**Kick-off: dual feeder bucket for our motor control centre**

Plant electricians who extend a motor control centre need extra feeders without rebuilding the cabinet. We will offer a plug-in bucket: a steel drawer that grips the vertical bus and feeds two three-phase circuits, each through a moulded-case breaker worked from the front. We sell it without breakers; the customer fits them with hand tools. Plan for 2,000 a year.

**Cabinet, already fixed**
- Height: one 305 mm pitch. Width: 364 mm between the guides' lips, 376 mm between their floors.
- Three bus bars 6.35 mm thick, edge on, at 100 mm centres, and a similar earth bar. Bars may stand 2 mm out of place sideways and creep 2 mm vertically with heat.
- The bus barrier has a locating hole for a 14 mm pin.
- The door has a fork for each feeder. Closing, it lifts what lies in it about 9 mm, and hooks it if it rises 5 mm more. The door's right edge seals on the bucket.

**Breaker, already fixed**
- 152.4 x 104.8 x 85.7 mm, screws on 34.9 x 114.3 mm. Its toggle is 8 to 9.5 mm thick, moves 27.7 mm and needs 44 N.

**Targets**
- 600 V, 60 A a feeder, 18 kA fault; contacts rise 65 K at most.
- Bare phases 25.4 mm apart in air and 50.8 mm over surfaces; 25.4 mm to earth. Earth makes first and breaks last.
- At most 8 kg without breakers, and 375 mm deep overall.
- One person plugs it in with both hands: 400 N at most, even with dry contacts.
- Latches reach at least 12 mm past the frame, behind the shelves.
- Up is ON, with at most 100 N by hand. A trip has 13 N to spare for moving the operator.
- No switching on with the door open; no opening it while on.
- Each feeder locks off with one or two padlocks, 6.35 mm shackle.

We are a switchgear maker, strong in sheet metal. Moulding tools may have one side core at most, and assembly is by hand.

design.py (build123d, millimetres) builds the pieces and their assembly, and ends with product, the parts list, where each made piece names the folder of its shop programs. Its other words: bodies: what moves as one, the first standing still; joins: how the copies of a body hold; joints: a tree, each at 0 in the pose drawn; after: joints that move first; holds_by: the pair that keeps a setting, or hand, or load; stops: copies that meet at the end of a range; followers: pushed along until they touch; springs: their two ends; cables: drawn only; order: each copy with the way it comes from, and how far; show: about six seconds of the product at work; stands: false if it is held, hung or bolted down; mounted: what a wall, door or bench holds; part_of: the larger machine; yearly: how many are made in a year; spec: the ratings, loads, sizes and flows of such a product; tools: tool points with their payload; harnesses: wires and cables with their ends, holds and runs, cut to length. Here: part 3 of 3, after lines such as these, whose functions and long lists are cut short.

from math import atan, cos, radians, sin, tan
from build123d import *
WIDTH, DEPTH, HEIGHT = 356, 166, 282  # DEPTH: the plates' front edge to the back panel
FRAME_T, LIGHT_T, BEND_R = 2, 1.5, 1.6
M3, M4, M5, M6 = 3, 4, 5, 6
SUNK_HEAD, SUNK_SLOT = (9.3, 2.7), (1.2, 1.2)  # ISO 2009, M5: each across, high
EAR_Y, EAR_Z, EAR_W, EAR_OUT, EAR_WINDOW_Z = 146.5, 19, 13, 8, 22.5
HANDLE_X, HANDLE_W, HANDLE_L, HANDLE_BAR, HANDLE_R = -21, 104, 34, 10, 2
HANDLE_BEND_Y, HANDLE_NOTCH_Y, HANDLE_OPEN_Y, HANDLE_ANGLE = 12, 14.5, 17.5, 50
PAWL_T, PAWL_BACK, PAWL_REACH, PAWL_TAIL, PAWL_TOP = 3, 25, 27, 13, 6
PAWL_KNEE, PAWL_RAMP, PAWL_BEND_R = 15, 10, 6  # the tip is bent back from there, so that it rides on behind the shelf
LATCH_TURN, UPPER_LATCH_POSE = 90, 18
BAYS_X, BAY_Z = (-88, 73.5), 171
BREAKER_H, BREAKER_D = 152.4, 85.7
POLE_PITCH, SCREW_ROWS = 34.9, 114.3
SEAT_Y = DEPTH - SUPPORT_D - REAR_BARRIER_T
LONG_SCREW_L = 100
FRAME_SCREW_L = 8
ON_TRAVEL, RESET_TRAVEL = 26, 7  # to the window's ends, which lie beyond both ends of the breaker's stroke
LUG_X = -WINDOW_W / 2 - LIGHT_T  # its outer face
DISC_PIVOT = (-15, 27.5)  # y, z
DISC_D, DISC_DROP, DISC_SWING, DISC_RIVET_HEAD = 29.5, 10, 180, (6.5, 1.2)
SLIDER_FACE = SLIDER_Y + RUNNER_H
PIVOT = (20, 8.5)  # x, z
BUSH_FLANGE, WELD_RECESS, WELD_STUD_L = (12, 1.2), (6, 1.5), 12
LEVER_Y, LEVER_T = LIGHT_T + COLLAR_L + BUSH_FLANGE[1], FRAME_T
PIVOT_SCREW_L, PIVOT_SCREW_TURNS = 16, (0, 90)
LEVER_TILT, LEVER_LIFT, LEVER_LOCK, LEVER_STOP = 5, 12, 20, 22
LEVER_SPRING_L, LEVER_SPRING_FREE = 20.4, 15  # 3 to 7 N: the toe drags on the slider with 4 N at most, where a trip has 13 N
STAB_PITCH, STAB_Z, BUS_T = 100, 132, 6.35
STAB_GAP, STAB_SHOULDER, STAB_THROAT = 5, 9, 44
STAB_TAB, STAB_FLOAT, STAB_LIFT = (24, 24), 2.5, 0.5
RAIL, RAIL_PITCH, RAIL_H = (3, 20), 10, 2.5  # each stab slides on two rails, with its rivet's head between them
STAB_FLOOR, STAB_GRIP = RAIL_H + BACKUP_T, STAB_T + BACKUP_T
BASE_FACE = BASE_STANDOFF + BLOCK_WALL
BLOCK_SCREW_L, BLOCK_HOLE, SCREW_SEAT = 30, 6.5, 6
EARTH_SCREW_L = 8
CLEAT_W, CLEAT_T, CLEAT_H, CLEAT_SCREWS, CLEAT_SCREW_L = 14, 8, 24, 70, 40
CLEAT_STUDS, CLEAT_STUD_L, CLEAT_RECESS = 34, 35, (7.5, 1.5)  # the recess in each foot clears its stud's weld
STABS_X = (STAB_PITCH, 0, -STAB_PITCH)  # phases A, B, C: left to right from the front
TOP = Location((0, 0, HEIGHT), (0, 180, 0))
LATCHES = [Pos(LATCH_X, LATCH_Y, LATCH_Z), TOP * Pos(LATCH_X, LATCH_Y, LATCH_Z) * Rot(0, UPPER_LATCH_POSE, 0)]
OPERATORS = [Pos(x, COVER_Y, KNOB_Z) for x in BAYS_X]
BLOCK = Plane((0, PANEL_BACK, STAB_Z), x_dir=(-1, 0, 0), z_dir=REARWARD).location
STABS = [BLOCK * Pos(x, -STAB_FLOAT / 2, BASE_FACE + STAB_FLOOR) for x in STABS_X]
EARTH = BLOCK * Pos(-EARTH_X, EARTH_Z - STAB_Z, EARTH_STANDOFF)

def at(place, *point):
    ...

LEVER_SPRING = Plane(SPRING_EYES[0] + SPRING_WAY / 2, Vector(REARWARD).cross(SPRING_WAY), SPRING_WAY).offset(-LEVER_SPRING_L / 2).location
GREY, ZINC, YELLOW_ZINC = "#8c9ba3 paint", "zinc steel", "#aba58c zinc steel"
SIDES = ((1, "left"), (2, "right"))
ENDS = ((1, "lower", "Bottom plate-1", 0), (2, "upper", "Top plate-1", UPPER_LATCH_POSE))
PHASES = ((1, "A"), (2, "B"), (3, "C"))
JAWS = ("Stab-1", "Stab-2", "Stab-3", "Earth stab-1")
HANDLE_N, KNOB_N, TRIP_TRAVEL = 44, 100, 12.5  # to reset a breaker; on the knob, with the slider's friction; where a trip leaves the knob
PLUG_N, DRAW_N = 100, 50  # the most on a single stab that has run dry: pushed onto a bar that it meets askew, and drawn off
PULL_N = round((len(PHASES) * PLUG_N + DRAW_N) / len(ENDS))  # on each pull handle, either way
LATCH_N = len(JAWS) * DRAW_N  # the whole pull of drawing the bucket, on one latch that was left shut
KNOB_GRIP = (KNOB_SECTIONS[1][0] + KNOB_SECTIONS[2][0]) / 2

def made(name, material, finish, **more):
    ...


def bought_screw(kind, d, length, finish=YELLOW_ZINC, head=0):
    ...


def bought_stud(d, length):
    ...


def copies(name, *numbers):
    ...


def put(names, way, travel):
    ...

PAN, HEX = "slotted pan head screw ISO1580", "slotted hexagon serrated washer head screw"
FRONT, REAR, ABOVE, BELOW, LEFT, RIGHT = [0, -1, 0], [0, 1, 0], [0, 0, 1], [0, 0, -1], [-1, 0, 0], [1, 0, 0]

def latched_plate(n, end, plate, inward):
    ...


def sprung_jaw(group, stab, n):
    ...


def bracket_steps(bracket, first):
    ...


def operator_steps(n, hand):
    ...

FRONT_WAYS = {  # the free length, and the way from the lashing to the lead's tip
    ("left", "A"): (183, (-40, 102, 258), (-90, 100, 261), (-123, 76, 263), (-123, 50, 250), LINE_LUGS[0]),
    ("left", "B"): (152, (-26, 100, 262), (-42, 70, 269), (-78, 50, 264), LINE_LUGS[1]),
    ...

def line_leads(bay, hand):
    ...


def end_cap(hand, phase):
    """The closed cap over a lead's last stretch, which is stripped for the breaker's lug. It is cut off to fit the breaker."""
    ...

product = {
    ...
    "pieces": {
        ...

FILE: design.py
        **made("Cleat base", "BMC", "black plastic"),
        **made("Cleat cap", "BMC", "black plastic"),
        **made("Middle cleat base", "BMC", "black plastic"),
        **made("Middle cleat cap", "BMC", "black plastic"),
        "Corner screw": bought_screw(HEX, M5, FRAME_SCREW_L),
        "Post screw": bought_screw("thread lock coated slotted countersunk screw ISO2009", M5, FRAME_SCREW_L, head=SUNK_HEAD[1]),
        "Support screw": bought_screw(HEX, M5, FRAME_SCREW_L),
        "Cover screw": bought_screw(HEX, M5, FRAME_SCREW_L),
        "Long screw": bought_screw(PAN, M4, LONG_SCREW_L),
        "Pivot screw": bought_screw(PAN, M4, PIVOT_SCREW_L, ZINC),
        "Block screw": bought_screw(f"thread lock coated {PAN}", M5, BLOCK_SCREW_L),
        "Cleat screw": bought_screw(f"thread lock coated {PAN}", M5, CLEAT_SCREW_L),
        "Earth screw": bought_screw(PAN, M5, EARTH_SCREW_L),
        "Weld stud": bought_stud(M4, WELD_STUD_L),
        "Cleat stud": bought_stud(M5, CLEAT_STUD_L),
        "Cleat nut": {"bought": "ISO7040 M5"},
        "Guide nut": {"bought": "ISO10511 M4"},
        "Latch nut": {"bought": "ISO7040 M5"},
        "Latch washer": {"bought": "ISO7089 M5"},
        "Pivot nut": {"bought": "ISO10511 M4"},
        "Pivot washer": {"bought": "ISO7089 M4"},
        "Block washer": {"bought": "ISO7089 M5"},
        "Cleat washer": {"bought": "ISO7089 M5"},
        "Middle cleat washer": {"bought": "ISO7089 M5"},
        "Wave washer": {"bought": "DIN137 M4"},
        "Bracket washer": {"bought": "toothed lock washer DIN6797 A 4.3", "material": "spring steel", "finish": ZINC},
        "Earth washer": {"bought": "conical spring washer DIN6796 5.3", "material": "spring steel", "finish": ZINC},
        "Stab rivet": {"bought": f"RIVET 3x{STAB_GRIP}", "material": "copper", "finish": "copper"},
        "Screw retainer": {"bought": "push-on retaining clip 4 mm", "material": "spring steel", "finish": ZINC},
        "Wire bushing": {"bought": "snap-in cable grommet, hole 32, bore 26", "material": "PA6", "finish": "black plastic"},
    },
    "bodies": {
        # The breaker is the spacer under the brackets: in an empty bay a tube on one long screw of each bracket takes its place
        "frame": ["Back panel-1"],
        **{f"{hand} slider": [f"Slider-{n}", f"Off flag-{n}", f"On flag-{n}"] for n, hand in SIDES},
        **{f"{hand} lever": [f"Interlock lever-{n}"] for n, hand in SIDES},
        **{f"{hand} disc": [f"Padlock disc-{n}"] for n, hand in SIDES},
        **{f"{end} latch": [f"Latch screw-{n}", f"Latch pawl-{n}", f"Latch washer-{n}", f"Latch nut-{n}"] for n, end, _, _ in ENDS},
        **{f"stab {phase}": [f"Stab-{n}", f"Stab spring-{n}", f"Stab rivet-{n}"] for n, phase in PHASES},
    },
    "joins": [
        ["Guide pin-1", "Back panel-1", "stake"],
        ["Door gasket-1", "Post-1", "glue"],
        *[[label, "Bottom plate-1", "glue"] for label in ("Data label-1", "Data label-2", "Listing label-1", "Test label-1")],
        *[[f"Wire bushing-{n}", "Back panel-1", "snap"] for n, _ in SIDES],
        *[[f"{flag}-{n}", f"Slider-{n}", "glue"] for n, _ in SIDES for flag in ("Off flag", "On flag")],
        *[[f"{rivet}-{n}", f"Operator cover-{n}", "stake"] for n, _ in SIDES for rivet in ("Guide stud", "Disc rivet")],
        # The studs are welded by capacitor discharge before cover and panel are painted, which leaves their faces unmarked.
        *[[f"Weld stud-{n}", f"Operator cover-{(n + 1) // 2}", "weld"] for n in range(1, 5)],
        *[[stud, "Back panel-1", "weld"] for stud in copies("Cleat stud", 1, 2)],
        *[[f"Screw retainer-{n}", f"Long screw-{n}", "clamp"] for n in range(1, 9)],
        # A rear barrier only catches on the threads of its four screws; a fitted breaker or the bay's spacers clamp it
        *[[f"Rear barrier-{(n + 3) // 4}", f"Long screw-{n}", "press"] for n in range(1, 9)],
    ],
    "joints": [
        # The catches of the cabinet's door lift the levers, and the sliders' cams drive them on to lock it.
        *[{"name": f"{hand} interlock", "type": "hinge", "on": "frame", "moves": f"{hand} lever",
           "at": at(OPERATORS[n - 1], PIVOT[0], LEVER_Y + LEVER_T / 2, PIVOT[1]), "axis": FRONT, "range": [0, LEVER_STOP]} for n, hand in SIDES],
        # Nothing clamps a slider, which must follow a trip. The lever's sprung toe drags on its cam from TRIPPED to ON, and on its skirt
        # at OFF with the door open, with two to four times its weight; in service the breaker's toggle holds it as well.
        # It is free once the door has lifted the lever by LEVER_LIFT, and has its full travel only if the lever can go on to LEVER_LOCK.
        *[{"name": f"{hand} handle", "type": "slide", "on": "frame", "moves": f"{hand} slider", "at": at(OPERATORS[n - 1], 0, SLIDER_FACE, 0),
           "axis": ABOVE, "range": [-RESET_TRAVEL, ON_TRAVEL], "after": {f"{hand} interlock": LEVER_LOCK},
           "holds_by": [f"Interlock lever-{n}", f"Slider-{n}"]} for n, hand in SIDES],
        # A disc's rim meets the cover within a degree of either end of its range.
        *[{"name": f"{hand} padlock disc", "type": "hinge", "on": "frame", "moves": f"{hand} disc", "at": at(OPERATORS[n - 1], LUG_X, *DISC_PIVOT),
           "axis": LEFT, "range": [0, DISC_SWING], "holds_by": [f"Wave washer-{n}", f"Padlock disc-{n}"]} for n, hand in SIDES],
        *[{"name": f"{end} latch", "type": "hinge", "on": "frame", "moves": f"{end} latch", "at": at(LATCHES[n - 1], 0, 0, 0), "axis": REAR,
           "range": [-pose, LATCH_TURN - pose], "holds_by": [f"Latch screw-{n}", plate]} for n, end, plate, pose in ENDS],
        # Each stab follows its bus bar as that grows with heat.
        *[{"name": f"stab {phase} float", "type": "slide", "on": "frame", "moves": f"stab {phase}",
           "at": at(BLOCK, STABS_X[n - 1], 0, BASE_FACE + RAIL_H), "axis": ABOVE, "range": [0, STAB_FLOAT], "holds_by": "load"}
          for n, phase in PHASES],
    ],
    "stops": [
        *[{"joint": f"{hand} handle", "at": end, "between": [f"Slider-{n}", f"Operator cover-{n}"]}
          for n, hand in SIDES for end in (-RESET_TRAVEL, ON_TRAVEL)],
        *[{"joint": f"{hand} interlock", "at": 0, "between": [f"Interlock lever-{n}", f"Slider-{n}"]} for n, hand in SIDES],
        *[{"joint": f"{hand} interlock", "at": LEVER_STOP, "between": [f"Interlock lever-{n}", f"Operator cover-{n}"]} for n, hand in SIDES],
        *[{"joint": f"{end} latch", "at": turn - pose, "between": [f"Latch pawl-{n}", plate]}
          for n, end, plate, pose in ENDS for turn in (0, LATCH_TURN)],
        *[{"joint": f"stab {phase} float", "at": end, "between": [f"Stab-{n}", "Stab cap-1"]} for n, phase in PHASES for end in (0, STAB_FLOAT)],
    ],
    "followers": [{"joint": f"{hand} interlock", "between": [f"Interlock lever-{n}", f"Slider-{n}"], "toward": -1} for n, hand in SIDES],
    "springs": [
        *[{"copy": f"Lever spring-{n}", "from": ["frame", at(OPERATORS[n - 1] * LEVER_SPRING, 0, 0, 0)],
           "to": [f"{hand} lever", at(OPERATORS[n - 1] * LEVER_SPRING, 0, 0, LEVER_SPRING_L)]} for n, hand in SIDES],
        *[{"copy": f"Latch spring-{n}", "from": ["frame", at(LATCHES[n - 1], 0, FRAME_T, 0)],
           "to": [f"{end} latch", at(LATCHES[n - 1], 0, PAWL_BACK, 0)]} for n, end, _, _ in ENDS],
    ],
    "order": [
        latched_plate(1, "lower", "Bottom plate-1", 1),
        latched_plate(2, "upper", "Top plate-1", -1),
        {"group": "back", "steps": [{"put": ["Back panel-1"]}, put(copies("Cleat stud", 1, 2), REAR, 40), put(["Guide pin-1"], REAR, 40)]},
        {"put": ["@lower plate"]},
        put(["@back"], REAR, 40),
        put(copies("Corner screw", 1, 2), REAR, 40),
        put(["@upper plate"], ABOVE, 40),
        put(copies("Corner screw", 3, 4), REAR, 40),
        put(["Post-1"], RIGHT, 40),
        put(copies("Post screw", 1, 2), RIGHT, 20),
        put(copies("Breaker support", 1, 2, 3, 4), FRONT, 200),
        put(copies("Support screw", *range(1, 9)), REAR, 20),
        put(copies("Wire bushing", 1, 2), FRONT, 20),
        # A jig spreads each spring while it slides onto its stab
        sprung_jaw("earth stab", "Earth stab-1", 4),
        put(["@earth stab"], REAR, 40),
        put(copies("Earth washer", 1, 2), REAR, 20),
        put(copies("Earth screw", 1, 2), REAR, 20),
        *[sprung_jaw(f"stab {phase}", f"Stab-{n}", n) for n, phase in PHASES],
        {"group": "stab block", "steps": [{"put": ["Stab base-1"]}, *[put([f"@stab {phase}"], REAR, 20) for _, phase in PHASES],
                                          put(["Stab cap-1"], REAR, 70)]},
        put(["@stab block"], REAR, 40),
        put(copies("Block washer", 1, 2), REAR, 20),
        put(copies("Block screw", 1, 2), REAR, 50),
        put(["Middle cleat base-1"], REAR, 100),
        put(copies("Cleat base", 1, 2), REAR, 100),
        put(copies("Cleat cap", 1, 2), REAR, 80),
        put(copies("Cleat washer", 1, 2, 3, 4), REAR, 70),
        put(copies("Cleat screw", 1, 2, 3, 4), REAR, 110),
        put(["Middle cleat cap-1"], REAR, 80),
        put(copies("Middle cleat washer", 1, 2), REAR, 80),
        put(copies("Cleat nut", 1, 2), REAR, 80),
        # The barriers are held by hand until their screws are in
        put(copies("Rear barrier", 1, 2), FRONT, 120),
        *bracket_steps("Lower bracket-1", 1),
        *bracket_steps("Upper bracket-1", 3),
        *bracket_steps("Lower bracket-2", 5),
        *bracket_steps("Upper bracket-2", 7),
        *operator_steps(1, "left"),
        *operator_steps(2, "right"),
        put(["Door gasket-1"], FRONT, 20),
        put(["Data label-1", "Data label-2", "Listing label-1", "Test label-1"], ABOVE, 30),
    ],
    "show": [
        {"move": {"lower latch": LATCH_TURN, "upper latch": LATCH_TURN - UPPER_LATCH_POSE}, "seconds": 0.9},
        {"move": {"left interlock": LEVER_LIFT, "right interlock": LEVER_LIFT}, "seconds": 0.6},
        {"move": {"left handle": ON_TRAVEL}, "seconds": 0.7},
        {"move": {"right handle": ON_TRAVEL}, "seconds": 0.7},
        {"move": {f"stab {phase} float": STAB_FLOAT for _, phase in PHASES}, "seconds": 0.3},
        {"move": {"left handle": TRIP_TRAVEL}, "seconds": 0.3},
        {"move": {"left handle": -RESET_TRAVEL, "right handle": 0}, "seconds": 0.7},
        {"move": {"left handle": 0, **{f"stab {phase} float": 0 for _, phase in PHASES}}, "seconds": 0.2},
        {"move": {"left interlock": 0, "right interlock": 0}, "seconds": 0.5},
        {"move": {"left padlock disc": DISC_SWING, "right padlock disc": DISC_SWING}, "seconds": 0.7},
        {"move": {"left padlock disc": 0, "right padlock disc": 0, "lower latch": 0, "upper latch": 0}, "seconds": 0.8},
    ],
    "harnesses": [line_leads(bay, hand) for bay, hand in SIDES],
    "cables": [end_cap(*lead) for lead in FRONT_WAYS],
    # The payload is a breaker, which both supports of its bay carry
    "tools": [{"on": f"Breaker support-{2 * n - 1}", "at": [x, SEAT_Y - BREAKER_D / 2, BAY_Z], "payload_kg": 2} for n, x in enumerate(BAYS_X, 1)],
    "stands": False,
    "mounted": ["Bottom plate-1", "Top plate-1"],
    "spec": {
        "grams": 6700,
        # 150 A is the sum of both bays, 75 A each; 18 kA is the breakers' rating, not one proved on the bucket
        "volts": 600, "amps": 150, "hz": 60, "ka": 18, "watts_lost": 12, "cooling": "AN",
        "size": [WIDTH + 2 * EAR_OUT, None, HEIGHT],
        "mates": [*[[stab, f"bus bar {BUS_T} thick"] for stab in JAWS],
                  *[[f"Breaker support-{n}", f"holes {POLE_PITCH}"] for n in range(1, 5)]],
        # Both latches must be opened, and the handles of both plates pulled
        "swap": {"pull": FRONT, "grip": "Bottom plate-1", "release": "lower latch", "live": False, "tools": True},
        "work": [{"drive": f"{hand} handle", "by": "hand", "out": f"{hand} handle", "travel": ON_TRAVEL + RESET_TRAVEL, "newtons": HANDLE_N}
                 for _, hand in SIDES],
        "loads": [*[{"joint": f"{hand} handle", "at": at(OPERATORS[n - 1], 0, -KNOB_GRIP, 0), "newtons": KNOB_N} for n, hand in SIDES],
                  *[{"on": stab, "newtons": force, "way": way, "at": at(place, 0, 0, STAB_THROAT)}
                    for stab, place in zip(JAWS, (*STABS, EARTH)) for force, way in ((PLUG_N, FRONT), (DRAW_N, REAR))],
                  *[{"on": f"Latch pawl-{n}", "newtons": LATCH_N, "way": REAR, "at": at(place, (PAWL_KNEE + PAWL_REACH) / 2, PAWL_BACK + PAWL_T / 2, 0)}
                    for n, place in enumerate(LATCHES, 1)],
                  *[{"on": plate, "newtons": PULL_N, "way": way,
                     "at": at(place * Pos(HANDLE_X, HANDLE_BEND_Y, FRAME_T / 2) * Rot(-angle, 0, 0), 0, HANDLE_BAR / 2 - HANDLE_L, 0)}
                    for plate, place, angle in (("Bottom plate-1", Pos(), HANDLE_ANGLE), ("Top plate-1", TOP, 0)) for way in (FRONT, REAR)]],
    },
}
